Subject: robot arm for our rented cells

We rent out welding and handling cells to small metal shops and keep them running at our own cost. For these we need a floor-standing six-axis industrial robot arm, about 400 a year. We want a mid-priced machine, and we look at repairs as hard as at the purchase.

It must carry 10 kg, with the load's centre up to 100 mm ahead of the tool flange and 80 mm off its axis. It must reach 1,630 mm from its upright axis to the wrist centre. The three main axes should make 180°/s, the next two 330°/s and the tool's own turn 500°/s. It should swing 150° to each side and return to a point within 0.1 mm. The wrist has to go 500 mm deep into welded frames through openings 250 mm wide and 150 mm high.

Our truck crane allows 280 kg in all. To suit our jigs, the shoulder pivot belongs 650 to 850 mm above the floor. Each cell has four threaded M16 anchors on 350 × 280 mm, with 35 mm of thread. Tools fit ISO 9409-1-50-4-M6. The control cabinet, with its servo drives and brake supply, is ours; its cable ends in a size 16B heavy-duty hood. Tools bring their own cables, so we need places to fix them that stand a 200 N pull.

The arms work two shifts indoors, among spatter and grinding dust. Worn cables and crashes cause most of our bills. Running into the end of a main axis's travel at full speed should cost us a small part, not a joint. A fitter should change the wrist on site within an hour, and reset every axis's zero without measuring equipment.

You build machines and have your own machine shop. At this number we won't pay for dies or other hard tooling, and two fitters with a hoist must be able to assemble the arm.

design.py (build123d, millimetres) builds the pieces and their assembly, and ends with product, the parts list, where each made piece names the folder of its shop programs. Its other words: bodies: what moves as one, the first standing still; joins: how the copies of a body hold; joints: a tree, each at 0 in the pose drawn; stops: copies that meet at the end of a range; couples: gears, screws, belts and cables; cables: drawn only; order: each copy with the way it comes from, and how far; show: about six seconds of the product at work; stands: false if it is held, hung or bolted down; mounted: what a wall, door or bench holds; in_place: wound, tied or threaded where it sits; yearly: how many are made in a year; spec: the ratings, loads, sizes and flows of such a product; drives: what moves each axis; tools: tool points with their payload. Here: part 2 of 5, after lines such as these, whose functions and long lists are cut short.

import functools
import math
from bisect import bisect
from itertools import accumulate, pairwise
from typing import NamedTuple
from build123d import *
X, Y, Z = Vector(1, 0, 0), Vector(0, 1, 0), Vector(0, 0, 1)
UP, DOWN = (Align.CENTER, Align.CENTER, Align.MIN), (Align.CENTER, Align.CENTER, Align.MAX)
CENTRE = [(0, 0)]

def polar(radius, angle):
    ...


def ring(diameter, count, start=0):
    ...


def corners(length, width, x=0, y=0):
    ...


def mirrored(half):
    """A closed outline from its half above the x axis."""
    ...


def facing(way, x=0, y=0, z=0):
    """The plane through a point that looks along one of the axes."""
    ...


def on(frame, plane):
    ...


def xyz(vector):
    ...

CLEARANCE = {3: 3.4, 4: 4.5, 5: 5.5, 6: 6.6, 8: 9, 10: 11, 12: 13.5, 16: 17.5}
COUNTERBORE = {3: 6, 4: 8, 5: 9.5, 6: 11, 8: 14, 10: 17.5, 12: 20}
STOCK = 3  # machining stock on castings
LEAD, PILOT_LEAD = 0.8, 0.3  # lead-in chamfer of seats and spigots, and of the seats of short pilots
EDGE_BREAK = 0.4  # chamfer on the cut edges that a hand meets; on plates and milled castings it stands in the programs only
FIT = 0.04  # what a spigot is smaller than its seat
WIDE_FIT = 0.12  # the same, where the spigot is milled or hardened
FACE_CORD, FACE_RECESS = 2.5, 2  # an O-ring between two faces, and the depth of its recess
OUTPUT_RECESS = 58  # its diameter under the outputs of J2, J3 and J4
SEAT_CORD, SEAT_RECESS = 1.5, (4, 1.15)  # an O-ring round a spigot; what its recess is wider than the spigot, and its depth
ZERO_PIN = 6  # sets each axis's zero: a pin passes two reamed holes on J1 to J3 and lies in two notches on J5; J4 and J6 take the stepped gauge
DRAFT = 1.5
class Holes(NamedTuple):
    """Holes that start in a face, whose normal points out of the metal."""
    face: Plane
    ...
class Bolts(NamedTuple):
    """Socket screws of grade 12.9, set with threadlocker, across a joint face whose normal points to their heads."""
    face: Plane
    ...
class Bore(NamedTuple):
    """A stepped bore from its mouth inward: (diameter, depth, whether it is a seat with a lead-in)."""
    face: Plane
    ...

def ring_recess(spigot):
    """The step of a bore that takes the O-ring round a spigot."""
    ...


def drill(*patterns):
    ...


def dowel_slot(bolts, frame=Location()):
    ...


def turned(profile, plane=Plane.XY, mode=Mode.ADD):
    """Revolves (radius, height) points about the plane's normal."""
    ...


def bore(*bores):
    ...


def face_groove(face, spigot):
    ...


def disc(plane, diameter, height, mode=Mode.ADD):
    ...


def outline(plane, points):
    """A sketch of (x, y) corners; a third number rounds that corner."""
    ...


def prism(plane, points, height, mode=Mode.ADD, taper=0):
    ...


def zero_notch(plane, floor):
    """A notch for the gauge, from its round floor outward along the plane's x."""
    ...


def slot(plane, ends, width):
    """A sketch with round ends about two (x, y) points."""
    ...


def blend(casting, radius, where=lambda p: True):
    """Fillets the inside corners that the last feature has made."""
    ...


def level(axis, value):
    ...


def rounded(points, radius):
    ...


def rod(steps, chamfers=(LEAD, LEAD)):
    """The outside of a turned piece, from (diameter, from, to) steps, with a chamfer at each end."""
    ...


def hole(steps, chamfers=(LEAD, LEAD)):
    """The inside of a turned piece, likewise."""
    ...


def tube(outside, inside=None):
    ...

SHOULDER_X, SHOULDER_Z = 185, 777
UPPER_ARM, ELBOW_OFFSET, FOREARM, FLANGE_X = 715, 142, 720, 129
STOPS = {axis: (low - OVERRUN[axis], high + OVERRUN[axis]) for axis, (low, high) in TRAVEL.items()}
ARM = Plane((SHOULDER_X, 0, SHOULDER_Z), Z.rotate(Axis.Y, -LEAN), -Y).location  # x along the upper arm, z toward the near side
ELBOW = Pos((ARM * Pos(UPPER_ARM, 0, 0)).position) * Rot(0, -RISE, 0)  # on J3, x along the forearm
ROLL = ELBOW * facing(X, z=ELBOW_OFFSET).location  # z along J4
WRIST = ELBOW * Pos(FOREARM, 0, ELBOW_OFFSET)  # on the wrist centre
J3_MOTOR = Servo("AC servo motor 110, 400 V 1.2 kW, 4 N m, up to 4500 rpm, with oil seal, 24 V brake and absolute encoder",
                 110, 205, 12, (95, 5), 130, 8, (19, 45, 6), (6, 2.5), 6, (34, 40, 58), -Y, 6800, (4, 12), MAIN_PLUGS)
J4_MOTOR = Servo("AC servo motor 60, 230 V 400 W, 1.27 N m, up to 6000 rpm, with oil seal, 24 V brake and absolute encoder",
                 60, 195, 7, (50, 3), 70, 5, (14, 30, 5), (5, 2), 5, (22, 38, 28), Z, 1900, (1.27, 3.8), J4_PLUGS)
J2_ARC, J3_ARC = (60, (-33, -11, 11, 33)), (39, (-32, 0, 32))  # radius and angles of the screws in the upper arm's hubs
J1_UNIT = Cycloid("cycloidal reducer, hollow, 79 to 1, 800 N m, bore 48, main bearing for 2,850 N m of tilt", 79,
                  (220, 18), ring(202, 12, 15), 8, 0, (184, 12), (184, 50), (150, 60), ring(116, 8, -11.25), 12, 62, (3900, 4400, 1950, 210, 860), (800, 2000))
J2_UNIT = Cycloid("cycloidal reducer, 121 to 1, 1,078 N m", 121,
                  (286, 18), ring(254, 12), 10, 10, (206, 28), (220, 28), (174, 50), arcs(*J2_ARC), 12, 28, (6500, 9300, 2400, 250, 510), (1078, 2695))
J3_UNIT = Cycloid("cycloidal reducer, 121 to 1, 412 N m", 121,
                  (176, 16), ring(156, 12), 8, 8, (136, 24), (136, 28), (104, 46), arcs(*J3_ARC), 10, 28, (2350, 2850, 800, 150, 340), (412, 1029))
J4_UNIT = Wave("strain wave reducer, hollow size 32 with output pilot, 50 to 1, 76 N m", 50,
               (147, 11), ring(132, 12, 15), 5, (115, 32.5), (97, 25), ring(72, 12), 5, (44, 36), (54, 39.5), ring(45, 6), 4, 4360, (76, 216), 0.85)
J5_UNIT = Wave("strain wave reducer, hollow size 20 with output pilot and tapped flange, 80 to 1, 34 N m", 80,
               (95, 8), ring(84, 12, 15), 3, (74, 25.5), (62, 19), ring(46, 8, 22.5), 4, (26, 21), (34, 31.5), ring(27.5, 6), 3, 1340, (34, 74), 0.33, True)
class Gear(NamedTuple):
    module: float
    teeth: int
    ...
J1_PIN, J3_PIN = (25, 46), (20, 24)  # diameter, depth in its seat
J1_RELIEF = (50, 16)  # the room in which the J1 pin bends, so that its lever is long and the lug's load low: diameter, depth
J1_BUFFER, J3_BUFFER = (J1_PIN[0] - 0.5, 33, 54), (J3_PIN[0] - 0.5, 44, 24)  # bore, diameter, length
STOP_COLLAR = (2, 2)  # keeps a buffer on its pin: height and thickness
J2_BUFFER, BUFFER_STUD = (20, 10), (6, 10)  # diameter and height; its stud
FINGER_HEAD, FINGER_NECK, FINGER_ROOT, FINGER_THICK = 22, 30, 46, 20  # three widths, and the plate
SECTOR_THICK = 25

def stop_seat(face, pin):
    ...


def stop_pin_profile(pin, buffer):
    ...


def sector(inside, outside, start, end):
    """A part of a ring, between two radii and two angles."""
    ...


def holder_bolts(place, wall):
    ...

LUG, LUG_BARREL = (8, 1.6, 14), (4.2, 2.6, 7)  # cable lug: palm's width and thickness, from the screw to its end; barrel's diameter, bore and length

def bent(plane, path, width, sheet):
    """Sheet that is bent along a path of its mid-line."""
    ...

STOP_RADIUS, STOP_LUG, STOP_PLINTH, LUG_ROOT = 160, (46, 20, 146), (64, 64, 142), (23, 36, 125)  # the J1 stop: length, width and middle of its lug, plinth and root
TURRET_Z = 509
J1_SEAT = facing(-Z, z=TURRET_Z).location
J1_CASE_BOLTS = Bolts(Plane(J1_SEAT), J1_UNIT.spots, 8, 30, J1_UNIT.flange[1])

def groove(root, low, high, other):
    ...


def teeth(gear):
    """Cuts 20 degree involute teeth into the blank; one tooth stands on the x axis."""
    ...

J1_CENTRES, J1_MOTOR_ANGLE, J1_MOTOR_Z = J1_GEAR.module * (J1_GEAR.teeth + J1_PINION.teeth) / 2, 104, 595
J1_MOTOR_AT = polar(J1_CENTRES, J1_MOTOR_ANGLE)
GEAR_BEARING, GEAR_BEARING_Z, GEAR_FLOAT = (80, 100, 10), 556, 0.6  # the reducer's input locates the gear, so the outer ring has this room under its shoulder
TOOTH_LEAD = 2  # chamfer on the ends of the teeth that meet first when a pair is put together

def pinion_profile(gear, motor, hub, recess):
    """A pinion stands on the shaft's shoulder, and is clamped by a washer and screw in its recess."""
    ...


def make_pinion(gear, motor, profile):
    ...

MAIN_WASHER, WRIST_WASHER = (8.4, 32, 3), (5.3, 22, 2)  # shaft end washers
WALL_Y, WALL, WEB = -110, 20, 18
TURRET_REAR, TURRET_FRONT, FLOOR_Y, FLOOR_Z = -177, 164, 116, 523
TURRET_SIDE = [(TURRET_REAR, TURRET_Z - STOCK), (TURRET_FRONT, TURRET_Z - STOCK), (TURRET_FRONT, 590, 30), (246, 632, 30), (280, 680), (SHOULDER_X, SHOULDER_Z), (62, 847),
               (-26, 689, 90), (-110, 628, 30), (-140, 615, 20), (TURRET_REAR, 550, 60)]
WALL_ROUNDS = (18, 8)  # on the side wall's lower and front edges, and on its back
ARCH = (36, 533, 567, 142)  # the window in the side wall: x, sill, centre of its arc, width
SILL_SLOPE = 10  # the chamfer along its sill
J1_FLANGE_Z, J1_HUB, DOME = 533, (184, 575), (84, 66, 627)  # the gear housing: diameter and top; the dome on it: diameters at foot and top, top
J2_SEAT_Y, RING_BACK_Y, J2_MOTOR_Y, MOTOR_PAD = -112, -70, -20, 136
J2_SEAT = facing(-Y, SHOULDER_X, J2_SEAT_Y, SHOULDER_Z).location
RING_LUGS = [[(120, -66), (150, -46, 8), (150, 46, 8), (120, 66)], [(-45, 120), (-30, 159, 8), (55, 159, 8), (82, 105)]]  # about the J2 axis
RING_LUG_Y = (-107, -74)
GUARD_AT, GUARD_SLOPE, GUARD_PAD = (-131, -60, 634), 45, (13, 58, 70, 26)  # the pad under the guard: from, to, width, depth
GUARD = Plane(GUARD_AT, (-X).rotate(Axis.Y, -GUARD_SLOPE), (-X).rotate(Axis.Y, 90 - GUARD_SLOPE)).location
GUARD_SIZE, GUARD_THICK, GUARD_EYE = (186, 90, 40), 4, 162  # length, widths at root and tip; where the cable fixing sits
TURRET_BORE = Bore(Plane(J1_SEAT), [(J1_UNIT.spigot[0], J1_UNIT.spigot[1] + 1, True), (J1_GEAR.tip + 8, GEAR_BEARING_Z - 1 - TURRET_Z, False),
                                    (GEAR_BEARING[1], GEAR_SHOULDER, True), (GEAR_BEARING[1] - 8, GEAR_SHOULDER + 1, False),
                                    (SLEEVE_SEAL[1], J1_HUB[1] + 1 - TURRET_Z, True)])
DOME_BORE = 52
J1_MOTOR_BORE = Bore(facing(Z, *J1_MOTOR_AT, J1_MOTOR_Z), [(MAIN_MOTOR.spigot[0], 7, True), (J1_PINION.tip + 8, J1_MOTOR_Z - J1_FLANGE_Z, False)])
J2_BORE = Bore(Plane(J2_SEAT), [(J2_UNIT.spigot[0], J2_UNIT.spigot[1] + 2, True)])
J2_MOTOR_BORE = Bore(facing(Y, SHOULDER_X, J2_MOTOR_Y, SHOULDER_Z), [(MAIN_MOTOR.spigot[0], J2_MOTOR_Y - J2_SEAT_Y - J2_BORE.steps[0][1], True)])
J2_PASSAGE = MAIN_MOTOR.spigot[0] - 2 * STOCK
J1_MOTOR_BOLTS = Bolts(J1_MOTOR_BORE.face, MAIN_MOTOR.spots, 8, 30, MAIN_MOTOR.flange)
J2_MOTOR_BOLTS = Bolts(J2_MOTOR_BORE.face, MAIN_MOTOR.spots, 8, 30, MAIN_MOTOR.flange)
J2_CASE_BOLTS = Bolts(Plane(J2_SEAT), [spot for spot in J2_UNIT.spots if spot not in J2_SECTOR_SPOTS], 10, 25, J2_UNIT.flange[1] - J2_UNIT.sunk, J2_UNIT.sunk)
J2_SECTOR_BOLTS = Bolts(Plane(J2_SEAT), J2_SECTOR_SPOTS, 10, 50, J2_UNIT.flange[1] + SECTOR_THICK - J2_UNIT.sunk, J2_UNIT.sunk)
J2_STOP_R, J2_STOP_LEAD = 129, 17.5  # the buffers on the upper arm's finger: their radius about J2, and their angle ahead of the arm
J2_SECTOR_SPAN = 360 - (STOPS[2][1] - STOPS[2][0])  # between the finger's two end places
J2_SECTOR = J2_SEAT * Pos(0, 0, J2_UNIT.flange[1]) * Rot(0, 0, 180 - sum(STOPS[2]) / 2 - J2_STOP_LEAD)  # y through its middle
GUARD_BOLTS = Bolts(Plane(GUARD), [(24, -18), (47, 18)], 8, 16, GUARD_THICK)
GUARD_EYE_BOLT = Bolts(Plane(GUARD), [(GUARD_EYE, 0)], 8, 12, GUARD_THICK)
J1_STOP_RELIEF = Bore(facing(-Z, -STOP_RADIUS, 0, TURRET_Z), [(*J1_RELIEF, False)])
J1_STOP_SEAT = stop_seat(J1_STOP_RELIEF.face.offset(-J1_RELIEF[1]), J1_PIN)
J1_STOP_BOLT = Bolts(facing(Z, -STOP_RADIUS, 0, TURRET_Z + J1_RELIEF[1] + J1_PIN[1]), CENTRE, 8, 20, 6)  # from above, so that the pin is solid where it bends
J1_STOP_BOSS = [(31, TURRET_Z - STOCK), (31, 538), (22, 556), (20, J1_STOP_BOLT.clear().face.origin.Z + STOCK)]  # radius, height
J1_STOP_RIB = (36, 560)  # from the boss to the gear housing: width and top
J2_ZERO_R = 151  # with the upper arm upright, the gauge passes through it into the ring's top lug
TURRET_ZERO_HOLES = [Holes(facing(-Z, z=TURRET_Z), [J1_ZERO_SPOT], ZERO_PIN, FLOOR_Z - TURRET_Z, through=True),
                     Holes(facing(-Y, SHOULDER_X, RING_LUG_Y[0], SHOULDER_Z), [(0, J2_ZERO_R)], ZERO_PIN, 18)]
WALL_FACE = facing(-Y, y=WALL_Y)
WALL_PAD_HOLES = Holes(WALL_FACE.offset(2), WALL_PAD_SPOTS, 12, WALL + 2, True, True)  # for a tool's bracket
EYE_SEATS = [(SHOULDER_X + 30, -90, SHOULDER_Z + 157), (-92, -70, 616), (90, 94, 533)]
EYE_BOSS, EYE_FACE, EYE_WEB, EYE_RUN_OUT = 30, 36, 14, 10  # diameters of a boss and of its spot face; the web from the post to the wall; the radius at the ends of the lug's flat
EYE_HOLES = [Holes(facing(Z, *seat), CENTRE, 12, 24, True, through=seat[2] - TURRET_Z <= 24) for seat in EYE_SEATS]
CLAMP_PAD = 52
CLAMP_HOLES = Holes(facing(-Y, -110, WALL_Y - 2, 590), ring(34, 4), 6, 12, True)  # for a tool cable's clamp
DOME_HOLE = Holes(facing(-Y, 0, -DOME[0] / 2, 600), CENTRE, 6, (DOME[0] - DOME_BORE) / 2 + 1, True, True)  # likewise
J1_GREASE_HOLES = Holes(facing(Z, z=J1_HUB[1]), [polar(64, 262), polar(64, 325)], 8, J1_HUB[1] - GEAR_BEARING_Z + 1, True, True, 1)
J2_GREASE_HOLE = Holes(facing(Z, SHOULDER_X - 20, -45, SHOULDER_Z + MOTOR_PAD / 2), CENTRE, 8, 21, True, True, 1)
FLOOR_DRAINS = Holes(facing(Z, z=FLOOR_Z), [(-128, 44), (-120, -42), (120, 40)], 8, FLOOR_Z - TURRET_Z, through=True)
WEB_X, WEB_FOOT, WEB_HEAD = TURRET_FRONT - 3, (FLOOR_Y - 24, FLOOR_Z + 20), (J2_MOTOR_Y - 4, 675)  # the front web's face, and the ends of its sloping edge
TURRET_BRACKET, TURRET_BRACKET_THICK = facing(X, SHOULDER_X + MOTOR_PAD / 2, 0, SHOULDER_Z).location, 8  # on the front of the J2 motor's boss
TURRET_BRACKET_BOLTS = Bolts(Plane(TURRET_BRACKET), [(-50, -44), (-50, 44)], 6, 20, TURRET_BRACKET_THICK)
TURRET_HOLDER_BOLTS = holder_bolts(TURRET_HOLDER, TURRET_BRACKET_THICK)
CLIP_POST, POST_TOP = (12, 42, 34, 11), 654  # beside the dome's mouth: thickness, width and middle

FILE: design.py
@functools.cache
def cast_turret():
    low, back, web, (arch_x, sill, spring, span) = TURRET_Z - STOCK, WALL_Y + WALL / 2, WEB_X, ARCH
    _, post_eye, floor_eye = EYE_SEATS
    shoulder = lambda y: facing(Y, SHOULDER_X, y, SHOULDER_Z)
    with BuildPart() as turret:
        prism(WALL_FACE, TURRET_SIDE, -WALL)
        for radius, lower in zip(WALL_ROUNDS, (True, False)):
            rim = turret.faces().sort_by(Axis.Y)[0].edges().filter_by(lambda e: math.dist((e.center().X, e.center().Z), (SHOULDER_X, SHOULDER_Z)) > 100)
            fillet(rim.filter_by(lambda e: (e.center().X > arch_x or e.center().Z < TURRET_Z) if lower else e.center().X < arch_x and e.center().Z > spring), radius)
        with BuildSketch(WALL_FACE):
            with Locations((arch_x, spring)):
                Circle(span / 2)
                Rectangle(2 * span, span, align=(Align.CENTER, Align.MAX), mode=Mode.SUBTRACT)
                Rectangle(span, spring - sill, align=(Align.CENTER, Align.MAX))
        extrude(amount=-WALL, mode=Mode.SUBTRACT)
        with Locations(*WALL_PAD_HOLES.places()):
            Cone(18, 16, 2, align=DOWN)
        with Locations(CLAMP_HOLES.face.location):
            Cone(CLAMP_PAD / 2, CLAMP_PAD / 2 - 2, 2, align=DOWN)
        # the ring that carries the J2 reducer, and the boss of the J2 motor
        disc(shoulder(J2_SEAT_Y - STOCK), J2_UNIT.flange[0], RING_BACK_Y - J2_SEAT_Y + STOCK)
        blend(turret, 8, level(Y, WALL_Y + WALL))
        fillet(turret.edges().group_by(Axis.Y)[-1], 3)
        for lug in RING_LUGS:
            prism(facing(-Y, SHOULDER_X, RING_LUG_Y[1], SHOULDER_Z), lug, RING_LUG_Y[1] - RING_LUG_Y[0])
            blend(turret, 3, level(Y, RING_LUG_Y[0]))
        prism(shoulder(J2_MOTOR_Y + STOCK), rounded(corners(MOTOR_PAD, MOTOR_PAD), 14), back - J2_MOTOR_Y)
        blend(turret, 8)
        # floor, front web and tail
        prism(facing(Z, z=low), [(TURRET_REAR + 3, back), (web, back), (web, FLOOR_Y, 20), (-90, FLOOR_Y, 40), (TURRET_REAR + 3, 30, 40)], FLOOR_Z - low)
        disc(facing(Z, z=low), J1_UNIT.flange[0] - 4, J1_FLANGE_Z - low)
        on_floor = turret.edges().filter_by_position(Axis.Z, FLOOR_Z - 0.1, FLOOR_Z + 0.1)
        fillet(on_floor.filter_by(lambda e: level(Y, WALL_Y + WALL)(e @ 0.5) or math.hypot(*xyz(e @ 0.5)[:2]) < J1_UNIT.flange[0] / 2), 5)
        prism(facing(X, web), [(back, FLOOR_Z), (WEB_FOOT[0], FLOOR_Z), (*WEB_FOOT, 15), (*WEB_HEAD, 60), (WEB_HEAD[0], 715), (back, 715)], -WEB)
        blend(turret, 5, level(X, web - WEB))
        prism(facing(X, arch_x - span / 2), [(WALL_Y, sill), (WALL_Y, sill - SILL_SLOPE), (WALL_Y + SILL_SLOPE, sill)], span, Mode.SUBTRACT)
        disc(facing(Z, *floor_eye[:2], TURRET_Z), EYE_BOSS, floor_eye[2] + STOCK - TURRET_Z)
        blend(turret, 3)
        turned([(0, low), *J1_STOP_BOSS, (0, J1_STOP_BOSS[-1][1])], facing(Z, -STOP_RADIUS))
        pad_from, pad_to, pad_width, pad_depth = GUARD_PAD
        prism(facing(-Y, y=GUARD_AT[1] + pad_width / 2 - 15), [(-168, FLOOR_Z), (-152, FLOOR_Z), (-138, 595), (-154, 595)], pad_width - 15)
        blend(turret, 4, lambda p: p.X > -153 and p.Z < 590)
        prism(Plane(GUARD), rounded(corners(pad_to - pad_from, pad_width, (pad_from + pad_to) / 2), 8), -pad_depth)
        # the J1 gear housing with its dome, and the pad of the J1 motor
        revolve(outline(Plane.XZ, [(0, FLOOR_Z), (J1_HUB[0] / 2, FLOOR_Z), (J1_HUB[0] / 2, J1_HUB[1], 8), (DOME[0] / 2, J1_HUB[1], 5), (DOME[1] / 2 + 4, DOME[2], 8), (0, DOME[2])]), Axis.Z)
        blend(turret, 5, level(Z, J1_FLANGE_Z))
        prism(facing(Z, *J1_MOTOR_AT, TURRET_Z + 12), rounded(corners(MOTOR_PAD - 2, MOTOR_PAD - 6), 14), J1_MOTOR_Z + STOCK - TURRET_Z - 12)
        blend(turret, 3)
        prism(facing(Z, z=J1_HUB[1]), rounded(corners(*CLIP_POST), 3), POST_TOP - J1_HUB[1])
        # the rib of the stop's boss, and the post of the rear lifting eye
        prism(facing(Z, z=FLOOR_Z), rounded(corners(STOP_RADIUS, J1_STOP_RIB[0], -STOP_RADIUS / 2), 4), J1_STOP_RIB[1] - FLOOR_Z)
        disc(facing(Z, *post_eye[:2], FLOOR_Z), EYE_BOSS, post_eye[2] + STOCK - FLOOR_Z)
        prism(facing(Z, post_eye[0], 0, FLOOR_Z), corners(EYE_WEB, post_eye[1] - back, 0, (post_eye[1] + back) / 2), post_eye[2] - STOCK - FLOOR_Z)
        # cored rooms
        for room in (TURRET_BORE, J1_MOTOR_BORE, J2_BORE):
            turned(room.cored(), room.face, Mode.SUBTRACT)
        disc(facing(Z, z=GEAR_BEARING_Z), DOME_BORE, DOME[2] - GEAR_BEARING_Z, Mode.SUBTRACT)
        disc(shoulder(J2_SEAT_Y), J2_PASSAGE, J2_MOTOR_Y + STOCK - J2_SEAT_Y, Mode.SUBTRACT)
    return turret.part


def make_turret():
    with BuildPart() as turret:
        add(cast_turret())
        disc(Plane(J1_SEAT), 3 * TURRET_FRONT, STOCK, Mode.SUBTRACT)
        disc(Plane(J2_SEAT), J2_UNIT.flange[0] + 2, STOCK, Mode.SUBTRACT)
        prism(J1_MOTOR_BORE.face, corners(MOTOR_PAD, MOTOR_PAD - 5), STOCK, Mode.SUBTRACT)
        prism(J2_MOTOR_BORE.face, corners(MOTOR_PAD + 2, MOTOR_PAD + 2), STOCK, Mode.SUBTRACT)
        (x, _, z), *spot_faces = EYE_SEATS
        extrude(slot(facing(-Y, x, RING_BACK_Y, z + EYE_RUN_OUT), [(-EYE_BOSS / 2, 0), (EYE_BOSS / 2, 0)], 2 * EYE_RUN_OUT), RING_BACK_Y - J2_SEAT_Y, dir=-Y, mode=Mode.SUBTRACT)
        for seat in spot_faces:
            disc(facing(Z, *seat), EYE_FACE, STOCK, Mode.SUBTRACT)
        disc(J1_STOP_BOLT.clear().face, J1_RELIEF[0], STOCK, Mode.SUBTRACT)
        bore(TURRET_BORE, J1_MOTOR_BORE, J2_BORE, J2_MOTOR_BORE, J1_STOP_RELIEF, J1_STOP_SEAT)
        drill(J1_CASE_BOLTS.tapped(), J1_MOTOR_BOLTS.tapped(), J2_CASE_BOLTS.tapped(), J2_SECTOR_BOLTS.tapped(), J2_MOTOR_BOLTS.tapped())
        drill(GUARD_BOLTS.tapped(), DOME_CLIP_BOLT.tapped(), TURRET_CLIP_BOLT.tapped(), TURRET_BRACKET_BOLTS.tapped(), J1_STOP_BOLT.clear())
        drill(FLOOR_DRAINS, WALL_PAD_HOLES, *EYE_HOLES, CLAMP_HOLES, DOME_HOLE, J1_GREASE_HOLES, J2_GREASE_HOLE, *TURRET_ZERO_HOLES)
    return turret.part


def make_j1_stop_pin():
    with BuildPart() as pin:
        tube(stop_pin_profile(J1_PIN, J1_BUFFER))
        drill(J1_STOP_BOLT.tapped(J1_STOP_SEAT.face.location))
    return pin.part


def make_j2_stop_sector():
    """Lies on the reducer's flange where the finger never comes; each end is a stop, square to its buffer."""
    ends = (90 - J2_SECTOR_SPAN / 2, 90 + J2_SECTOR_SPAN / 2)
    with BuildPart() as stop:
        with BuildSketch() as shape:
            add(sector(J2_UNIT.neck[0] / 2 + 2, J2_UNIT.flange[0] / 2, *ends))
            for angle in ends:
                Rectangle(J2_UNIT.flange[0], FINGER_HEAD + 2 * J2_BUFFER[1], angle, (Align.MIN, Align.CENTER), Mode.SUBTRACT)
        extrude(shape.sketch, SECTOR_THICK, dir=Z)
        drill(J2_SECTOR_BOLTS.clear(J2_SECTOR), J2_SECTOR_BOLTS.counterbores(J2_SECTOR))
    return stop.part


def make_turret_bracket():
    """Carries the conduit's holder beside the J2 motor, where the loop has the middle of its travel"""
    with BuildPart() as bracket:
        prism(Plane.XY, rounded(mirrored([(-60, 54), (-36, 54), (-2, 22)]), 6), TURRET_BRACKET_THICK)
        drill(TURRET_BRACKET_BOLTS.clear(TURRET_BRACKET), TURRET_HOLDER_BOLTS.tapped(TURRET_BRACKET))
    return bracket.part


def make_cable_guard():
    length, root, tip = GUARD_SIZE
    with BuildPart() as guard:
        prism(Plane.XY, [(0, root / 2, 8), (0, -root / 2, 8), (70, -root / 2, 30), (length, -tip / 2, 12), (length, tip / 2, 12), (70, root / 2, 30)], GUARD_THICK)
        drill(GUARD_BOLTS.clear(GUARD), GUARD_EYE_BOLT.clear(GUARD))
    return guard.part


# ---------------------------------------------------------------- upper arm

ARM_BACK, ARM_WIDEST, ARM_WALL, ARM_FULLNESS = 160, 180, 8, (3.2, 4)
ARM_ROWS = [(0, 103, 210), (30, 99, 220), (80, 87, 233), (144, 70, 243), (200, 59, 246), (267, 51, 245), (333, 47, 243), (400, 45, 241),
            (465, 47, 239), (528, 52, 235), (592, 60, 226), (660, 71, 206), (UPPER_ARM, 78, 194)]  # along the arm: half its width, its outer face
ARM_ROOM = (134, 604)
SHOULDER_FLOOR, ELBOW_FLOOR = 194, 172
SHOULDER_POCKET = [(172, 0), (172, 24), (135, 45), (34, 78), (-30, 96), (-60, 120), (-120, 120), (-120, 0)]
ELBOW_POCKET, ELBOW_POCKET_D = [(564, 0), (564, 16), (605, 39), (UPPER_ARM - 15, 63), (UPPER_ARM - 15, 0)], 132
BRIDGES = [(92, 129, 178, 104, SHOULDER_FLOOR), (610, 648, 166, 88, ELBOW_FLOOR)]  # cable bridges: from, to, axis, diameter, the floor they stand on
J3_SEAT_Y = -100
SHOULDER_FACE, ELBOW_FACE = J2_UNIT.output[1] - J2_SEAT_Y, J3_UNIT.output[1] - J3_SEAT_Y
SHOULDER_BORE = Bore(facing(-Z, z=SHOULDER_FACE - 6), [(J2_UNIT.output[0], 6, True), (OUTPUT_RECESS, 6 + FACE_RECESS, False)])
ELBOW_BORE = Bore(facing(-Z, UPPER_ARM, 0, ELBOW_FACE - 5), [(J3_UNIT.output[0], 5, True), (OUTPUT_RECESS, 5 + FACE_RECESS, False)])
SHOULDER_BOSS, ELBOW_BOSS = 194, 128  # as cast; the elbow's turns 5 inside the J3 stop sector
J2_OUTPUT_BOLTS = Bolts(on(ARM, facing(Z, z=SHOULDER_FACE)), J2_UNIT.output_spots, 12, 40, 19, pin=((0, J2_ARC[0]), 10, 24))
J3_OUTPUT_BOLTS = Bolts(on(ARM, facing(Z, UPPER_ARM, 0, ELBOW_FACE)), J3_UNIT.output_spots, 10, 35, 15, pin=((0, J3_ARC[0]), 8, 20))
SCREW_SLOTS = [(0, J2_ARC, 25, SHOULDER_FACE + J2_OUTPUT_BOLTS.grip, SHOULDER_FLOOR), (UPPER_ARM, J3_ARC, 21, ELBOW_FACE + J3_OUTPUT_BOLTS.grip, ELBOW_FLOOR)]
PLUG_SEATS = [Holes(facing(Z, x, 0, z), CENTRE, 30, 3) for x, z in ((0, SHOULDER_FLOOR), (UPPER_ARM, ELBOW_FLOOR))]
PLUG_HOLES = [Holes(seat.face.offset(-3), CENTRE, 20, seat.face.origin.Z - 3 - z, True, True, 1.5) for seat, z in zip(PLUG_SEATS, (SHOULDER_FACE, ELBOW_FACE))]
ARM_CLAMP_HOLES = [Holes(facing(way, x, 0, z), [(0, -12), (0, 12)], 6, 12, True, True)  # for a tool cable's clamps
                   for way, x, z in ((Z, 200, 247), (Z, 538, 235), (-Z, 538, ARM_BACK - 1))]
J3_STOP_R, STOP_STAND = 109, J3_BUFFER[2] + STOP_COLLAR[1] + 1  # the J3 pin's radius about its axis; from the reducer's flange to the pin's boss
J3_STOP_BOSS, STOP_NUB = 40, (16, 17)  # round its seat; diameter and height round the screw's thread
J3_STOP_SEAT = stop_seat(facing(-Z, UPPER_ARM - J3_STOP_R, 0, J3_UNIT.flange[1] - J3_SEAT_Y + STOP_STAND), J3_PIN)
J3_STOP_BOLT = Bolts(on(ARM, J3_STOP_SEAT.face).offset(-J3_PIN[1]), CENTRE, 6, 20, 12)
FINGER_TIP, FINGER_KNEE, FINGER_GAP = 116, 155, 4  # the J2 finger: radii of its tip and of the knee where it turns to the arm's middle; over the reducer's flange
FINGER_PAD = Plane((*polar(FINGER_KNEE, -J2_STOP_LEAD), J2_UNIT.flange[1] - J2_SEAT_Y + FINGER_GAP + FINGER_THICK), polar(1, J2_STOP_LEAD), -Z)  # on the arm's back; x along the root
FINGER_PAD_WIDTH, FINGER_RIDGE = 50, (34, 28)  # the ridge in the arm that takes the threads: width, and height from the pad
J2_STOP_AT = ARM * FINGER_PAD.location
J2_STOP_BOLTS = Bolts(Plane(J2_STOP_AT), [(68, 0), (143, 0)], 16, 45, FINGER_THICK, wall=FINGER_RIDGE[1])
FINGER_RADIAL = Rot(0, 0, 2 * J2_STOP_LEAD)  # x outward from J2, in the finger's own frame
J2_BUFFER_FACES = [on(FINGER_RADIAL, facing(side * Y, J2_STOP_R - FINGER_KNEE, side * FINGER_HEAD / 2, FINGER_THICK / 2)) for side in (-1, 1)]
J2_BUFFER_HOLE = Holes(J2_BUFFER_FACES[0], CENTRE, BUFFER_STUD[0], FINGER_HEAD, True, True)
J3_ZERO, J3_ZERO_R, J3_ZERO_LEAD = -45, 112, 15  # at this angle of J3 the gauge passes through the arm into the elbow's ear: its radius, and its angle ahead of the arm
ARM_ZERO_HOLES = [Holes(facing(-Z, x, 0, ARM_BACK - 1), [spot], ZERO_PIN, ELBOW_FLOOR - ARM_BACK + 1, through=True)
                  for x, spot in ((0, (J2_ZERO_R, 0)), (UPPER_ARM, polar(J3_ZERO_R, 180 - J3_ZERO_LEAD)))]
HARNESS_PAD, HARNESS_PAD_SIZE = facing(-Z, 432, 0, ARM_BACK - 4), (86, 72)  # on the arm's back, for two conduit holders and an earth lug
HARNESS_WALL = ARM_BACK + ARM_WALL + 2 - HARNESS_PAD.origin.Z
ARM_HOLDERS = [ARM * HARNESS_PAD.location * Rot(0, 0, angle) * Pos(0, 23) for angle in (100, -90)]  # toward the shoulder, and toward the elbow
LOWER_HOLDER_BOLTS, UPPER_HOLDER_BOLTS = (holder_bolts(place, HARNESS_WALL) for place in ARM_HOLDERS)
ARM_LUG = ARM * HARNESS_PAD.location * Pos(0, -24) * Rot(0, 0, 90)  # earths the arm, which carries cables but no motor
ARM_EARTH_BOLT = Bolts(Plane(ARM_LUG), CENTRE, 4, 12, LUG[1], wall=HARNESS_WALL)
ARM_BOSSES = [(SHOULDER_BORE.face, SHOULDER_BOSS), (ELBOW_BORE.face, ELBOW_BOSS), (J3_STOP_SEAT.face, J3_STOP_BOSS)]


def arm_section(x, half, back, front):
    """The outline across the arm: two full curves that meet, with draft, on the widest line."""
    edges = []
    for high, power in zip((front - ARM_WIDEST, back - ARM_WIDEST), ARM_FULLNESS):
        lean = min(2 * math.tan(math.radians(DRAFT)) * abs(high), 0.6 * half)
        turns = [k * math.pi / 400 for k in range(401)]
        rises = [abs(math.sin(t)) ** (2 / power) if 0 < k < 400 else 0 for k, t in enumerate(turns)]
        fine = [Vector(x, (half - lean * r) * math.copysign(abs(math.cos(t)) ** (2 / power), math.cos(t)), ARM_WIDEST + high * r) for t, r in zip(turns, rises)]
        run = [0, *accumulate((b - a).length for a, b in zip(fine, fine[1:]))]
        steps = [(bisect(run, s := run[-1] * k / 12) - 1, s) for k in range(1, 12)]
        points = [fine[0], *(fine[i] + (fine[i + 1] - fine[i]) * ((s - run[i]) / (run[i + 1] - run[i])) for i, s in steps), fine[-1]]
        ways = [Vector(0, -lean, way * high).normalized() * (run[-1] / 12) for way in (1, -1)]
        edges.append(Edge.make_spline(points, ways, parameters=list(range(13)), scale=False))
    return Wire(edges)


def arm_loft(rows, count):
    """A smooth solid through rows of (x, half width, back, front), laid at even steps on curves that never overshoot them."""
    steps = [math.hypot(b[0] - a[0], b[1] - a[1]) for a, b in zip(rows, rows[1:])]
    rates = [[(v - u) / h for u, v in zip(a, b)] for a, b, h in zip(rows, rows[1:], steps)]
    slopes = [rates[0], *([2 * p * q / (p + q) if p * q > 0 else 0 for p, q in zip(a, b)] for a, b in zip(rates, rates[1:])), rates[-1]]
    run, sections = [0, *accumulate(steps)], []
    for i in range(count):
        s = run[-1] * i / (count - 1)
        k = min(bisect(run, s), len(steps)) - 1
        t, h = (s - run[k]) / steps[k], steps[k]
        sections.append(arm_section(*((1 + 2 * t) * (1 - t) ** 2 * a + t * (1 - t) ** 2 * h * p + t * t * (3 - 2 * t) * b + t * t * (t - 1) * h * q
                                      for a, b, p, q in zip(rows[k], rows[k + 1], slopes[k], slopes[k + 1]))))
    return Solid.make_loft(sections)


@functools.cache
def arm_skin():
    def barrel(row, way):
        x, half, front = row
        low = lambda f: 1 - 1.3 * (1 - f) ** 4
        return [(x + way * half * math.sqrt(1 - f * f), half * f, ARM_WIDEST + (ARM_BACK - ARM_WIDEST) * low(f), ARM_WIDEST + (front - ARM_WIDEST) * low(f))
                for f in (0.12, 0.2, 0.3, 0.4, 0.5, 0.6, 0.7, 0.8, 0.87, 0.93, 0.97)]
    return arm_loft([*barrel(ARM_ROWS[0], -1), *((x, half, ARM_BACK, front) for x, half, front in ARM_ROWS), *barrel(ARM_ROWS[-1], 1)[::-1]], 48)


@functools.cache
def arm_outside():
    """The skin with the bosses on its back."""
    lean = math.tan(math.radians(2 * DRAFT))
    with BuildPart() as arm:
        add(arm_skin())
        for face, diameter in ARM_BOSSES:
            height = ARM_WIDEST - 4 - face.origin.Z
            turned([(0, STOCK), (diameter / 2, STOCK), (diameter / 2 + lean * (height + STOCK), -height), (0, -height)], face)
        height = ARM_WIDEST - ARM_WALL - FINGER_PAD.origin.Z
        extrude(slot(FINGER_PAD.offset(-height), J2_STOP_BOLTS.spots, FINGER_PAD_WIDTH), height + STOCK, dir=-Z, taper=2 * DRAFT)
        prism(HARNESS_PAD.offset(-ARM_WALL), rounded(corners(*HARNESS_PAD_SIZE), 6), ARM_WALL + STOCK, taper=2 * DRAFT)
    return arm.part


@functools.cache
def arm_core():
    """The hollow, with the two pockets that open it."""
    start, end = ARM_ROOM
    rows = [(x, half - ARM_WALL, ARM_BACK + ARM_WALL, front - ARM_WALL) for x, half, front in ARM_ROWS if start < x < end]
    top = max(front for *_, front in ARM_ROWS) + 10
    with BuildPart() as core:
        add(arm_loft([(start, *rows[0][1:]), *rows[1:-1], (end, *rows[-1][1:])], 14))
        prism(facing(Z, z=SHOULDER_FLOOR), mirrored(SHOULDER_POCKET[1:-1]), top - SHOULDER_FLOOR)
        prism(facing(Z, z=ELBOW_FLOOR), mirrored(ELBOW_POCKET[1:-1]), top - ELBOW_FLOOR)
        disc(facing(Z, UPPER_ARM, 0, ELBOW_FLOOR), ELBOW_POCKET_D, top - ELBOW_FLOOR)
        for first, last, axis, diameter, _ in BRIDGES:
            turned([(diameter / 2 - ARM_WALL, first), (diameter / 2, first), (diameter / 2, last), (diameter / 2 - ARM_WALL, last)], facing(X, z=axis), Mode.SUBTRACT)
        (nub, high), sunk = STOP_NUB, J3_PIN[1]
        turned([(0, 0), (J3_STOP_BOSS / 2, 0), (J3_STOP_BOSS / 2, -sunk - 3), (nub / 2, -sunk - high), (0, -sunk - high)], J3_STOP_SEAT.face, Mode.SUBTRACT)
        extrude(slot(FINGER_PAD, J2_STOP_BOLTS.spots, FINGER_RIDGE[0]), FINGER_RIDGE[1], dir=Z, mode=Mode.SUBTRACT)
    return core.part


@functools.cache
def cast_upper_arm():
    with BuildPart() as arm:
        add(arm_outside())
        add(arm_core(), mode=Mode.SUBTRACT)
    return arm.part


def screw_slot(x, arc, width, side):
    radius, angles = arc
    with BuildSketch() as slot:
        with Locations((x, 0)):
            SlotArc(Edge.make_circle(radius, start_angle=side + angles[0], end_angle=side + angles[-1]), width)
    return slot.sketch


def make_upper_arm():
    with BuildPart() as arm:
        add(cast_upper_arm())
        for face, diameter in ARM_BOSSES:
            disc(face, diameter + 2 * STOCK, 2 * STOCK, Mode.SUBTRACT)
        prism(HARNESS_PAD, corners(*HARNESS_PAD_SIZE), STOCK, Mode.SUBTRACT)
        extrude(slot(FINGER_PAD, J2_STOP_BOLTS.spots, FINGER_PAD_WIDTH), STOCK, dir=-Z, mode=Mode.SUBTRACT)
        bore(SHOULDER_BORE, ELBOW_BORE, J3_STOP_SEAT)
        for x, arc, width, low, high in SCREW_SLOTS:
            for side in (0, 180):
                extrude(Plane.XY.offset(low) * screw_slot(x, arc, width, side), high - low, dir=Z, mode=Mode.SUBTRACT)
        for bolts in (J2_OUTPUT_BOLTS, J3_OUTPUT_BOLTS):
            drill(bolts.clear(ARM))
            dowel_slot(bolts, ARM)
        drill(*PLUG_SEATS, *PLUG_HOLES, *ARM_CLAMP_HOLES, *ARM_ZERO_HOLES, *(bolts.tapped(ARM) for bolts in (J2_STOP_BOLTS, J3_STOP_BOLT, LOWER_HOLDER_BOLTS, UPPER_HOLDER_BOLTS, ARM_EARTH_BOLT)))
    return arm.part


def make_j2_stop_finger():
    """Its root lies on the arm's back, beyond the reducer; its head reaches in to the sector with a buffer on each side"""
    with BuildPart() as finger:
        with BuildSketch() as shape:
            add(slot(Plane.XY, [(0, 0), J2_STOP_BOLTS.spots[0]], FINGER_NECK))
            add(slot(Plane.XY, J2_STOP_BOLTS.spots, FINGER_ROOT))
            fillet(shape.vertices().filter_by(lambda v: FINGER_NECK < v.X < J2_STOP_BOLTS.spots[0][0] - 1), FINGER_NECK)
            add(outline(Plane(FINGER_RADIAL), rounded(corners(FINGER_KNEE - FINGER_TIP, FINGER_HEAD, (FINGER_TIP - FINGER_KNEE) / 2), 2)))
        extrude(shape.sketch, FINGER_THICK, dir=Z)
        drill(J2_STOP_BOLTS.clear(J2_STOP_AT), J2_BUFFER_HOLE)
    return finger.part


def make_j3_stop_pin():
    profile, d, floor = stop_pin_profile(J3_PIN, J3_BUFFER), J3_STOP_BOLT.d, J3_STOP_BOLT.grip - J3_PIN[1]
    with BuildPart() as pin:
        tube(profile, hole([(CLEARANCE[d], profile[0][1], floor), (COUNTERBORE[d], floor, profile[-1][1])], (0, 0)))
    return pin.part


# ---------------------------------------------------------------- elbow, J3 and J4

DRUM_D, J3_PAD, J3_MOTOR_Y, J3_PASSAGE = 212, 176, -25, J3_MOTOR.spigot[0] - 2 * STOCK
J3_ROOM = (176, -70, -52)  # for grease: diameter, from, to
ELBOW_WALL_Y, ELBOW_ROUND = (-66, -52), 8  # the side wall; the radius on its top edge
ELBOW_FRONT = [(96, -10), (110, 40, 60)]
ELBOW_SIDE = [(-30, 80), *ELBOW_FRONT, (110, 170), (0, 170, 10)]
ELBOW_WEB_Y, ELBOW_RIB = -38, (88, 12)  # the web under the plate; height and thickness of the rib behind it
J4_MOTOR_X, PLATE_X, J4_SEAT_X, COLLAR_X = 92, 112, 172, 236
PLATE_D, PLATE_EAR = 198, 112  # the round plate that carries J4, and the top of its ear
J4_SPIGOT = (158, 6)
J4_GEAR, J4_PINION = Gear(1.5, 43, 120, 132), Gear(1.5, 27, 27, 41)
J4_CENTRES, J4_MOTOR_ANGLE = J4_GEAR.module * (J4_GEAR.teeth + J4_PINION.teeth) / 2, 8
J4_MOTOR_AT = polar(J4_CENTRES, J4_MOTOR_ANGLE)
J4_SEAL = (28, 40, 7)
J3_SEAT = ELBOW * facing(-Y, y=J3_SEAT_Y).location
J3_MOTOR_SEAT = ELBOW * Plane((0, J3_MOTOR_Y, 0), -Z, -Y).location
J4_SEAT = ROLL * Pos(0, 0, J4_SEAT_X)
J4_MOTOR_SEAT = ROLL * Pos(*J4_MOTOR_AT, J4_MOTOR_X)
J4_ROTOR = J4_MOTOR_SEAT * Rot(0, 0, J4_MOTOR_ANGLE + 180 + 180 / J4_PINION.teeth)
J4_WHEEL = ROLL * Rot(0, 0, J4_MOTOR_ANGLE)
J3_BORE = Bore(facing(-Y, y=J3_SEAT_Y), [(J3_UNIT.spigot[0], J3_UNIT.spigot[1] + 2, True)])
J3_MOTOR_BORE = Bore(facing(Y, y=J3_MOTOR_Y), [(J3_MOTOR.spigot[0], J3_MOTOR_Y - J3_ROOM[2], True)])
J4_MOTOR_BORE = Bore(facing(-X, J4_MOTOR_X, J4_MOTOR_AT[0], ELBOW_OFFSET + J4_MOTOR_AT[1]), [(J4_MOTOR.spigot[0], 4, True), (46, PLATE_X + J4_SPIGOT[1] - J4_MOTOR_X, False)], PILOT_LEAD)
J4_SEAL_BORE = Bore(facing(-X, J4_MOTOR_X, 0, ELBOW_OFFSET), [(J4_SEAL[1], J4_SEAL[2] + 0.5, True), (J4_SEAL[0] + 3, PLATE_X + J4_SPIGOT[1] - J4_MOTOR_X, False)])
J4_PAD = [(-25, -25, 10), (20, -25), (20, J4_MOTOR_AT[1] - 32), (J4_MOTOR_AT[0] + 32, J4_MOTOR_AT[1] - 32, 8), (J4_MOTOR_AT[0] + 32, J4_MOTOR_AT[1] + 32, 8), (18, J4_MOTOR_AT[1] + 32), (-25, 25, 10)]
J3_SECTOR_BAND = (-38, 98)  # the stop sector's band, which five screws of the reducer's flange carry: its angles up from forward
J3_SECTOR_SPOTS = [J3_UNIT.spots[k] for k in range(-1, 4)]
J3_CASE_BOLTS = Bolts(Plane(J3_SEAT), [spot for spot in J3_UNIT.spots if spot not in J3_SECTOR_SPOTS], 8, 25, J3_UNIT.flange[1] - J3_UNIT.sunk, J3_UNIT.sunk)
J3_SECTOR_BOLTS = Bolts(Plane(J3_SEAT), J3_SECTOR_SPOTS, 8, 60, J3_UNIT.flange[1] + SECTOR_THICK)
J3_SECTOR = J3_SEAT * Pos(0, 0, J3_UNIT.flange[1])
DRUM_LUG_Y, DRUM_RIB, DRUM_EAR = (-97, -62), (105, 14), (18, 50)  # two lugs on the drum: angle and width of the rib on top; the ear's widths at tip and root
DRUM_EAR_ANGLE = J3_ZERO_LEAD - J3_ZERO - 90
ELBOW_ZERO_HOLE = Holes(facing(-Y, y=DRUM_LUG_Y[0]), [polar(J3_ZERO_R, DRUM_EAR_ANGLE)], ZERO_PIN, 18)
J3_MOTOR_BOLTS = Bolts(on(ELBOW, J3_MOTOR_BORE.face), J3_MOTOR.spots, 8, 30, J3_MOTOR.flange)
J3_END_BOLT = Bolts(Plane(J3_MOTOR_SEAT).offset(J3_MOTOR.shaft[1]), CENTRE, 6, 55, 43)
J4_MOTOR_BOLTS = Bolts(on(ELBOW, J4_MOTOR_BORE.face), J4_MOTOR.spots, 5, 16, J4_MOTOR.flange)
J4_HOUSING_BOLTS = Bolts(Plane(ROLL).offset(PLATE_X), ring(172, 8), 5, 50, 41, J4_SEAT_X - PLATE_X - 41, pin=(polar(87, 112.5), 5, 14))
J4_CASE_BOLTS = Bolts(Plane(J4_SEAT), J4_UNIT.spots, 5, 20, J4_UNIT.flange[1])
LOAD_PAD = (34, 2)  # width and height
LOAD_HOLES = Holes(facing(-Y, y=ELBOW_WALL_Y[0] - LOAD_PAD[1]), [(44, 124), (82, 102)], 8, ELBOW_WALL_Y[1] - ELBOW_WALL_Y[0] + LOAD_PAD[1], True, True)  # for a load on the elbow
J3_GREASE_HOLE = Holes(facing(Y, y=J3_MOTOR_Y), [(0, 66)], 8, 27, True, True, 1)
BRACKET_SHEET, BRACKET_FOOT, BRACKET_NECK = 6, (28, 66), 22  # the bent bracket behind the J3 motor: its foot's width and height; where its shelf begins to widen
ELBOW_BRACKET = ELBOW * Pos(-74, J3_MOTOR_Y, -46)  # on the outer corner of its bend
BRACKET_SHELF = [(BRACKET_FOOT[0] / 2, BRACKET_NECK), (BRACKET_FOOT[0] / 2, 60, 20), (-2, 116, 10), (-62, 74, 10), (-BRACKET_FOOT[0] / 2, BRACKET_NECK)]
ELBOW_BRACKET_BOLTS = Bolts(on(ELBOW_BRACKET, facing(Y)), [(0, -34), (0, -56)], 6, 16, BRACKET_SHEET)
ELBOW_HOLDER = ELBOW_BRACKET * Pos(-28, 85, BRACKET_SHEET) * Rot(0, 0, 35)
ELBOW_HOLDER_BOLTS = holder_bolts(ELBOW_HOLDER, BRACKET_SHEET)
GUIDE_SPACER = (6.4, 12, 30)  # stands on the rib

GUIDE_CLIP = ELBOW * Plane((68, 0, sum(ELBOW_RIB) + GUIDE_SPACER[2]), -Y, Z).location  # leads the wrist's cables straight into the J4 sleeve, and lets them twist


def elbow_wall():
    near, far = ELBOW_WALL_Y
    with BuildPart() as wall:
        prism(facing(-Y, y=far), ELBOW_SIDE, far - near)
        fillet(wall.faces().sort_by(Axis.Y)[0].edges().sort_by(Axis.Z)[-1], ELBOW_ROUND)
    return wall.part


@functools.cache
def cast_elbow_housing():
    (near, far), (rib, rib_thick), rim, back = ELBOW_WALL_Y, ELBOW_RIB, J3_SEAT_Y + 10, J4_MOTOR_X + STOCK
    plate = lambda x: facing(X, x, 0, ELBOW_OFFSET)
    with BuildPart() as housing:
        revolve(outline(Plane.XY, [(0, J3_SEAT_Y - STOCK), (J3_UNIT.flange[0] / 2, J3_SEAT_Y - STOCK), (J3_UNIT.flange[0] / 2, rim, 3), (DRUM_D / 2, rim + 6, 6), (DRUM_D / 2, J3_MOTOR_Y - 2, 6),
                                   (J3_PAD / 2, J3_MOTOR_Y - 2, 2), (J3_PAD / 2, J3_MOTOR_Y + STOCK), (0, J3_MOTOR_Y + STOCK)]), Axis.Y)  # the drum round J3
        add(elbow_wall())
        blend(housing, 5, level(Y, near))
        prism(facing(Z, z=rib), [(20, far), (back, far), (back, 30), (20, ELBOW_WEB_Y)], rib_thick)
        prism(facing(-Y, y=ELBOW_WEB_Y), [(20, rib), *ELBOW_FRONT, (110, rib)], ELBOW_WEB_Y - far)
        with BuildSketch(plate(back)):
            Circle(PLATE_D / 2)
            add(outline(Plane.XY, [(-40, 80), (40, 80), (14, PLATE_EAR, 12), (-14, PLATE_EAR, 12)]))
        extrude(amount=PLATE_X - J4_MOTOR_X)
        fillet(housing.faces().filter_by(lambda f: level(X, back)(f.center()) and f.area > PLATE_D).edges().filter_by(GeomType.LINE).filter_by(lambda e: e.length > 50), 4)
        disc(plate(PLATE_X), J4_SPIGOT[0] + 2 * STOCK, J4_SPIGOT[1] + STOCK)
        prism(plate(J4_MOTOR_X - STOCK), J4_PAD, 2 * STOCK)
        extrude(slot(LOAD_HOLES.face, LOAD_HOLES.spots, LOAD_PAD[0]), LOAD_PAD[1], dir=Y)
        (tip, root), foot, ear_end = DRUM_EAR, J3_UNIT.flange[0] / 2 - 6, J3_ZERO_R + DRUM_EAR[0] / 2
        for angle, half in ((DRUM_RIB[0], [(foot, DRUM_RIB[1] / 2), (DRUM_D / 2 + 2, DRUM_RIB[1] / 2)]), (DRUM_EAR_ANGLE, [(foot, root / 2), (ear_end, tip / 2)])):
            prism(Plane(ELBOW_ZERO_HOLE.face.location * Rot(0, 0, angle)), rounded(mirrored(half), 4), DRUM_LUG_Y[0] - DRUM_LUG_Y[1])
        room, low, high = J3_ROOM
        disc(facing(-Y, y=low), J3_UNIT.spigot[0] - 2 * STOCK, low - J3_SEAT_Y + STOCK, Mode.SUBTRACT)
        revolve(outline(Plane.XY, [(0, low), (room / 2, low, 6), (room / 2, high, 6), (0, high)]), Axis.Y, mode=Mode.SUBTRACT)
        disc(facing(Y, y=high), J3_PASSAGE, J3_MOTOR_Y + STOCK - high, Mode.SUBTRACT)
    return housing.part


def make_elbow_housing():
    spigot, height = (J4_SPIGOT[0] - WIDE_FIT) / 2, J4_SPIGOT[1]
    plate = lambda x: facing(X, x, 0, ELBOW_OFFSET)
    with BuildPart() as housing:
        add(cast_elbow_housing())
        disc(J3_BORE.face, J3_UNIT.flange[0] + 2, STOCK, Mode.SUBTRACT)
        disc(J3_MOTOR_BORE.face, J3_PAD + 2, STOCK, Mode.SUBTRACT)
        turned([(spigot, 0), (PLATE_EAR + 5, 0), (PLATE_EAR + 5, 12), (0, 12), (0, height), (spigot - LEAD, height), (spigot, height - LEAD)], plate(PLATE_X), Mode.SUBTRACT)
        prism(plate(J4_MOTOR_X), J4_PAD, -STOCK, Mode.SUBTRACT)
        bore(J3_BORE, J3_MOTOR_BORE, J4_MOTOR_BORE, J4_SEAL_BORE)
        face_groove(J4_MOTOR_BORE.face, J4_MOTOR.spigot[0])
        drill(*(bolts.tapped(ELBOW) for bolts in (J3_CASE_BOLTS, J3_SECTOR_BOLTS, J3_MOTOR_BOLTS, J4_MOTOR_BOLTS, J4_HOUSING_BOLTS, ELBOW_BRACKET_BOLTS, GUIDE_CLIP_BOLT)))
        drill(J4_HOUSING_BOLTS.pin_seat(ELBOW), LOAD_HOLES, J3_GREASE_HOLE, ELBOW_ZERO_HOLE)
    return housing.part


def make_elbow_bracket():
    (width, height), middle = BRACKET_FOOT, BRACKET_SHEET / 2
    with BuildPart() as bracket:
        bent(facing(X), [(middle, height), (middle, middle), (BRACKET_NECK, middle)], width, BRACKET_SHEET)
        prism(Plane.XY, BRACKET_SHELF, BRACKET_SHEET)
        drill(ELBOW_BRACKET_BOLTS.clear(ELBOW_BRACKET), ELBOW_HOLDER_BOLTS.tapped(ELBOW_BRACKET))
    return bracket.part


def make_j3_stop_sector():
    """The buffer passes over the band, and meets the ends of the lug."""
    inside, (down, up), margin = J3_UNIT.neck[0] / 2 + 1, STOPS[3], math.degrees(math.asin(J3_BUFFER[1] / 2 / J3_STOP_R))
    with BuildPart() as stop:
        with BuildSketch() as shape:
            add(sector(inside, J3_STOP_R - J3_BUFFER[1] / 2 - 1, *J3_SECTOR_BAND))
            add(sector(inside, J3_STOP_R + 7, -90 - down + margin, 270 - up - margin))
        extrude(shape.sketch, SECTOR_THICK, dir=Z)
        drill(J3_SECTOR_BOLTS.clear(J3_SECTOR))
    return stop.part


J4_ROOM_X, J4_NECK, COLLAR_D = 137, (185, 141), 138
J4_HOUSING_OUT = [*rod([(190, PLATE_X, J4_NECK[1])], (LEAD, EDGE_BREAK)), *rod([(*J4_NECK, J4_SEAT_X)], (0, 1.2))]
J4_HOUSING_IN = hole([(J4_SPIGOT[0], PLATE_X, J4_ROOM_X), (J4_UNIT.body[0], J4_ROOM_X, J4_SEAT_X)])
J4_GROOVE, J4_UNIT_GROOVE = (J4_SPIGOT[0] + 3, PLATE_X + 2, PLATE_X + 4.6), (J4_UNIT.body[0] + 3, J4_SEAT_X - 6, J4_SEAT_X - 3.4)
J4_MARK = ROLL * Rot(0, 0, 67.5)  # housing and collar each carry a zero block on this x; at J4 = 0 the stepped gauge lies in both notches
J4_GREASE_HOLES = [Holes(Plane(Rot(0, 0, angle) * facing(X, 95, 0, 128).location), CENTRE, 8, 17, True, True, 1) for angle in (-45, -90)]
ZERO_BLOCK, ZERO_FLAT = (32, 14, 5), 0.6  # length, width, thickness; depth of the flat under it
BLOCK_NOTCH = (Plane.XY.rotated((0, 0, 180)), -9)
ZERO_BLOCK_SEATS = [Plane((d / 2 - ZERO_FLAT, 0, notch), way, X) for d, notch, way in ((J4_NECK[0], 180, -Z), (COLLAR_D, 193, Z))]
HOUSING_BLOCK_BOLTS, COLLAR_BLOCK_BOLTS = (Bolts(on(J4_MARK, seat), [(15, 0), (24, 0)], 3, 12, ZERO_BLOCK[2]) for seat in ZERO_BLOCK_SEATS)


def zero_block_outline():
    length, width, _ = ZERO_BLOCK
    return outline(Plane.XY, rounded(corners(length, width, length / 2 - 2), 1))


def make_zero_block():
    thick = ZERO_BLOCK[2]
    with BuildPart() as block:
        extrude(zero_block_outline(), thick, dir=Z)
        extrude(zero_notch(*BLOCK_NOTCH), thick, dir=Z, mode=Mode.SUBTRACT)
        drill(HOUSING_BLOCK_BOLTS.clear(HOUSING_BLOCK_BOLTS.face.location))
    return block.part


def zero_flat(seat):
    prism(seat, corners(2 * ZERO_BLOCK[0], 2 * ZERO_BLOCK[1]), ZERO_FLAT, Mode.SUBTRACT)


def make_j4_housing():
    with BuildPart() as housing:
        tube(J4_HOUSING_OUT, J4_HOUSING_IN)
        groove(*J4_GROOVE, J4_SPIGOT[0])
        groove(*J4_UNIT_GROOVE, J4_UNIT.body[0])
        zero_flat(ZERO_BLOCK_SEATS[0])
        drill(J4_HOUSING_BOLTS.clear(J4_MARK), J4_HOUSING_BOLTS.counterbores(J4_MARK), J4_HOUSING_BOLTS.pin_hole(J4_MARK))
        drill(J4_CASE_BOLTS.tapped(J4_MARK), HOUSING_BLOCK_BOLTS.tapped(J4_MARK), *J4_GREASE_HOLES)
    return housing.part


J4_INPUT_X = J4_SEAT_X - J4_UNIT.input[1]
J4_GEAR_OUT = rod([(J4_GEAR.tip, J4_GEAR.low, J4_GEAR.high), (60, J4_GEAR.high, J4_INPUT_X + 3)], (TOOTH_LEAD, 0.5))
J4_GEAR_IN = hole([(32, J4_GEAR.low, J4_INPUT_X), (J4_UNIT.input[0], J4_INPUT_X, J4_INPUT_X + 3)], (LEAD, 0.5))
J4_GEAR_BOLTS = Bolts(on(J4_WHEEL, facing(-Z, z=J4_INPUT_X)), J4_UNIT.input_spots, 4, 12, 8, J4_INPUT_X - J4_GEAR.low - 8)
J4_PINION_PROFILE = pinion_profile(J4_PINION, J4_MOTOR, 28, WRIST_WASHER[1] + 2)
J4_END_BOLT = Bolts(Plane(J4_ROTOR).offset(J4_MOTOR.shaft[1]), CENTRE, 5, 12, 1 + WRIST_WASHER[2])


def make_j4_gear():
    with BuildPart() as gear:
        tube(J4_GEAR_OUT, J4_GEAR_IN)
        teeth(J4_GEAR)
        drill(J4_GEAR_BOLTS.clear(J4_WHEEL), J4_GEAR_BOLTS.counterbores(J4_WHEEL))
    return gear.part


def make_j4_pinion():
    return make_pinion(J4_PINION, J4_MOTOR, J4_PINION_PROFILE)


# ---------------------------------------------------------------- forearm

J4_OUTPUT_X = J4_SEAT_X + J4_UNIT.output[1]
COLLAR_WEB, COLLAR_CUP, J4_SLEEVE_SEAT = 13, 92, 30
J4_SLEEVE_PRESS = 0.07
COLLAR_OUT = rod([(COLLAR_D, J4_OUTPUT_X - 3, COLLAR_X)], (2, 2))
COLLAR_IN = hole([(J4_UNIT.output[0], J4_OUTPUT_X - 3, J4_OUTPUT_X), (OUTPUT_RECESS, J4_OUTPUT_X, J4_OUTPUT_X + FACE_RECESS),
                  (J4_SLEEVE_SEAT, J4_OUTPUT_X + FACE_RECESS, J4_OUTPUT_X + COLLAR_WEB), (COLLAR_CUP, J4_OUTPUT_X + COLLAR_WEB, COLLAR_X - SEAT_RECESS[1])])
COLLAR_IN += hole([(COLLAR_CUP + SEAT_RECESS[0], COLLAR_X - SEAT_RECESS[1], COLLAR_X)], (0, 0))
J4_OUTPUT_BOLTS = Bolts(Plane(ROLL).offset(J4_OUTPUT_X), J4_UNIT.output_spots, 5, 20, COLLAR_WEB, pin=(polar(36, 15), 5, 14))
SLEEVE_END = J4_OUTPUT_X + COLLAR_WEB
J4_SLEEVE_BORE = 23
J4_SLEEVE_START, J4_SLEEVE_NOSE = J4_MOTOR_X - 5, (25.3, 4)  # the lead-in for the seal's lip, to DIN 3760: diameter at the end, length
J4_SLEEVE_OUT = [(J4_SLEEVE_NOSE[0] / 2, J4_SLEEVE_START),
                 *rod([(J4_SEAL[0], J4_SLEEVE_START + J4_SLEEVE_NOSE[1], SLEEVE_END - 11), (J4_SLEEVE_SEAT + J4_SLEEVE_PRESS, SLEEVE_END - 9, SLEEVE_END), (35, SLEEVE_END, SLEEVE_END + 3)], (0, 0.6))]
J4_SLEEVE_IN = hole([(J4_SLEEVE_BORE, J4_SLEEVE_START, SLEEVE_END + 3)], (0.5, 2))
BLOCK_REAR, BLOCK_FRONT = -186, -98  # the wrist block, from the wrist centre
TUBE_END = FOREARM + BLOCK_REAR
TUBE_D, TUBE_BORE, TUBE_FLANGES, TUBE_PILOT = 88, 74, ((128, 14), (112, 10)), (84, 6)
TUBE_FLARE = (98, 5, 22)  # where the tube swells into its rear flange: diameter, straight length, whole length
TUBE_BOLTS = Bolts(Plane(ROLL).offset(COLLAR_X), ring(111, 8, 22.5), 6, 25, TUBE_FLANGES[0][1], pin=((0, 55), 5, 14))
FORK_BOLTS = Bolts(on(ROLL, facing(-Z, z=TUBE_END)), ring(101, 8, 22.5), 5, 20, TUBE_FLANGES[1][1], pin=((0, 50), 4, 10))
TUBE_SEATS = (COLLAR_X + TUBE_FLANGES[0][1], TUBE_END - TUBE_FLANGES[1][1])  # where the screw heads bear on the two flanges
TUBE_OUT = [*rod([(COLLAR_CUP - FIT, COLLAR_X - TUBE_PILOT[1], COLLAR_X)], (LEAD, 0)),
            *rod([(TUBE_FLANGES[0][0], COLLAR_X, TUBE_SEATS[0])], (EDGE_BREAK, EDGE_BREAK)),
            *rod([(TUBE_FLARE[0], TUBE_SEATS[0], TUBE_SEATS[0] + TUBE_FLARE[1]), (TUBE_D, TUBE_SEATS[0] + TUBE_FLARE[2], TUBE_SEATS[1])], (0, 0)),
            *rod([(TUBE_FLANGES[1][0], TUBE_SEATS[1], TUBE_END)], (EDGE_BREAK, EDGE_BREAK)),
            *rod([(TUBE_PILOT[0] - FIT, TUBE_END, TUBE_END + TUBE_PILOT[1])], (0, LEAD))]
TUBE_IN = hole([(TUBE_BORE, COLLAR_X - TUBE_PILOT[1], TUBE_END + TUBE_PILOT[1])], (0, 0))


def make_forearm_collar():
    with BuildPart() as collar:
        tube(COLLAR_OUT, COLLAR_IN)
        zero_flat(ZERO_BLOCK_SEATS[1])
        drill(J4_OUTPUT_BOLTS.clear(J4_MARK), J4_OUTPUT_BOLTS.pin_hole(J4_MARK), TUBE_BOLTS.tapped(J4_MARK), TUBE_BOLTS.pin_seat(J4_MARK), COLLAR_BLOCK_BOLTS.tapped(J4_MARK))
    return collar.part


def make_j4_sleeve():
    """Turns with the forearm and guards the wrist's cables"""
    with BuildPart() as sleeve:
        tube(J4_SLEEVE_OUT, J4_SLEEVE_IN)
    return sleeve.part


def make_forearm_tube():
    with BuildPart() as forearm:
        tube(TUBE_OUT, TUBE_IN)
        drill(TUBE_BOLTS.clear(ROLL), TUBE_BOLTS.pin_hole(ROLL), FORK_BOLTS.clear(ROLL), FORK_BOLTS.pin_hole(ROLL))
    return forearm.part


# ---------------------------------------------------------------- wrist

PULLEY_TEETH, BELT_PITCH, BELT_TEETH, BELT_WIDTH, BELT_Y = 30, 5, 85, 9, 100.25  # HTD 5M
J5_MOTOR_X = -(BELT_TEETH - PULLEY_TEETH) * BELT_PITCH / 2
BLOCK_SECTIONS = [(-64, 50, 70, 2), (-38, 88, 120, 14), (40, 88, 120, 14), (52, 88, 106, 12)]  # across the block: y, length, height, corner
FORK_Y, FORK_R, J5_SEAT_Y = (48, 88), 53, 60
MOTOR_ROOM, ROOM_Y, NOTCH = (64, 92), (-31, 76), (28, 88)  # length and height; from, to; the notches that let the cables pass
J5_SEAT = WRIST * facing(-Y, y=J5_SEAT_Y).location
J5_MOTOR_SEAT = WRIST * facing(Y, J5_MOTOR_X, FORK_Y[1]).location
J5_ROTOR = J5_MOTOR_SEAT * Rot(0, 0, -90)
J5_BORE = Bore(facing(-Y, y=FORK_Y[0]), [(J5_UNIT.flange[0] + 2, J5_SEAT_Y - FORK_Y[0], False), (J5_UNIT.body[0], FORK_Y[1] - FORK_Y[0], True)])
J5_FLANGE_FACE, J5_FLANGE_RING_SEAT = facing(-Y, y=J5_SEAT_Y), 87  # the O-ring under the reducer's flange lies round this diameter, outside the screws' through holes
FORK_BORE = Bore(facing(-X, BLOCK_REAR), [ring_recess(TUBE_PILOT[0]), (TUBE_PILOT[0], TUBE_PILOT[1] + 1, True)])
MOTOR_PLATE, BELT_TRAVEL = (62, 92, 5), 3
HOLLOW, HOLLOW_Y, PLUG_WAY = (36, 72, -76), 61, (32, 40, -100)  # under the belt, where fingers reach the J5 plugs: length, height, middle; its floor; its way to the motor
NOTCH_Z, HAND_CABLE_Y, CLIP_SPACER = 38, 118, (6.4, 12, 50)  # where the cables rise beside the motor; where they cross the belt; the spacer under their clip
WRIST_CLIP = WRIST * facing(Y, -66, HOLLOW_Y + CLIP_SPACER[2], -18).location * Rot(0, 0, -105)
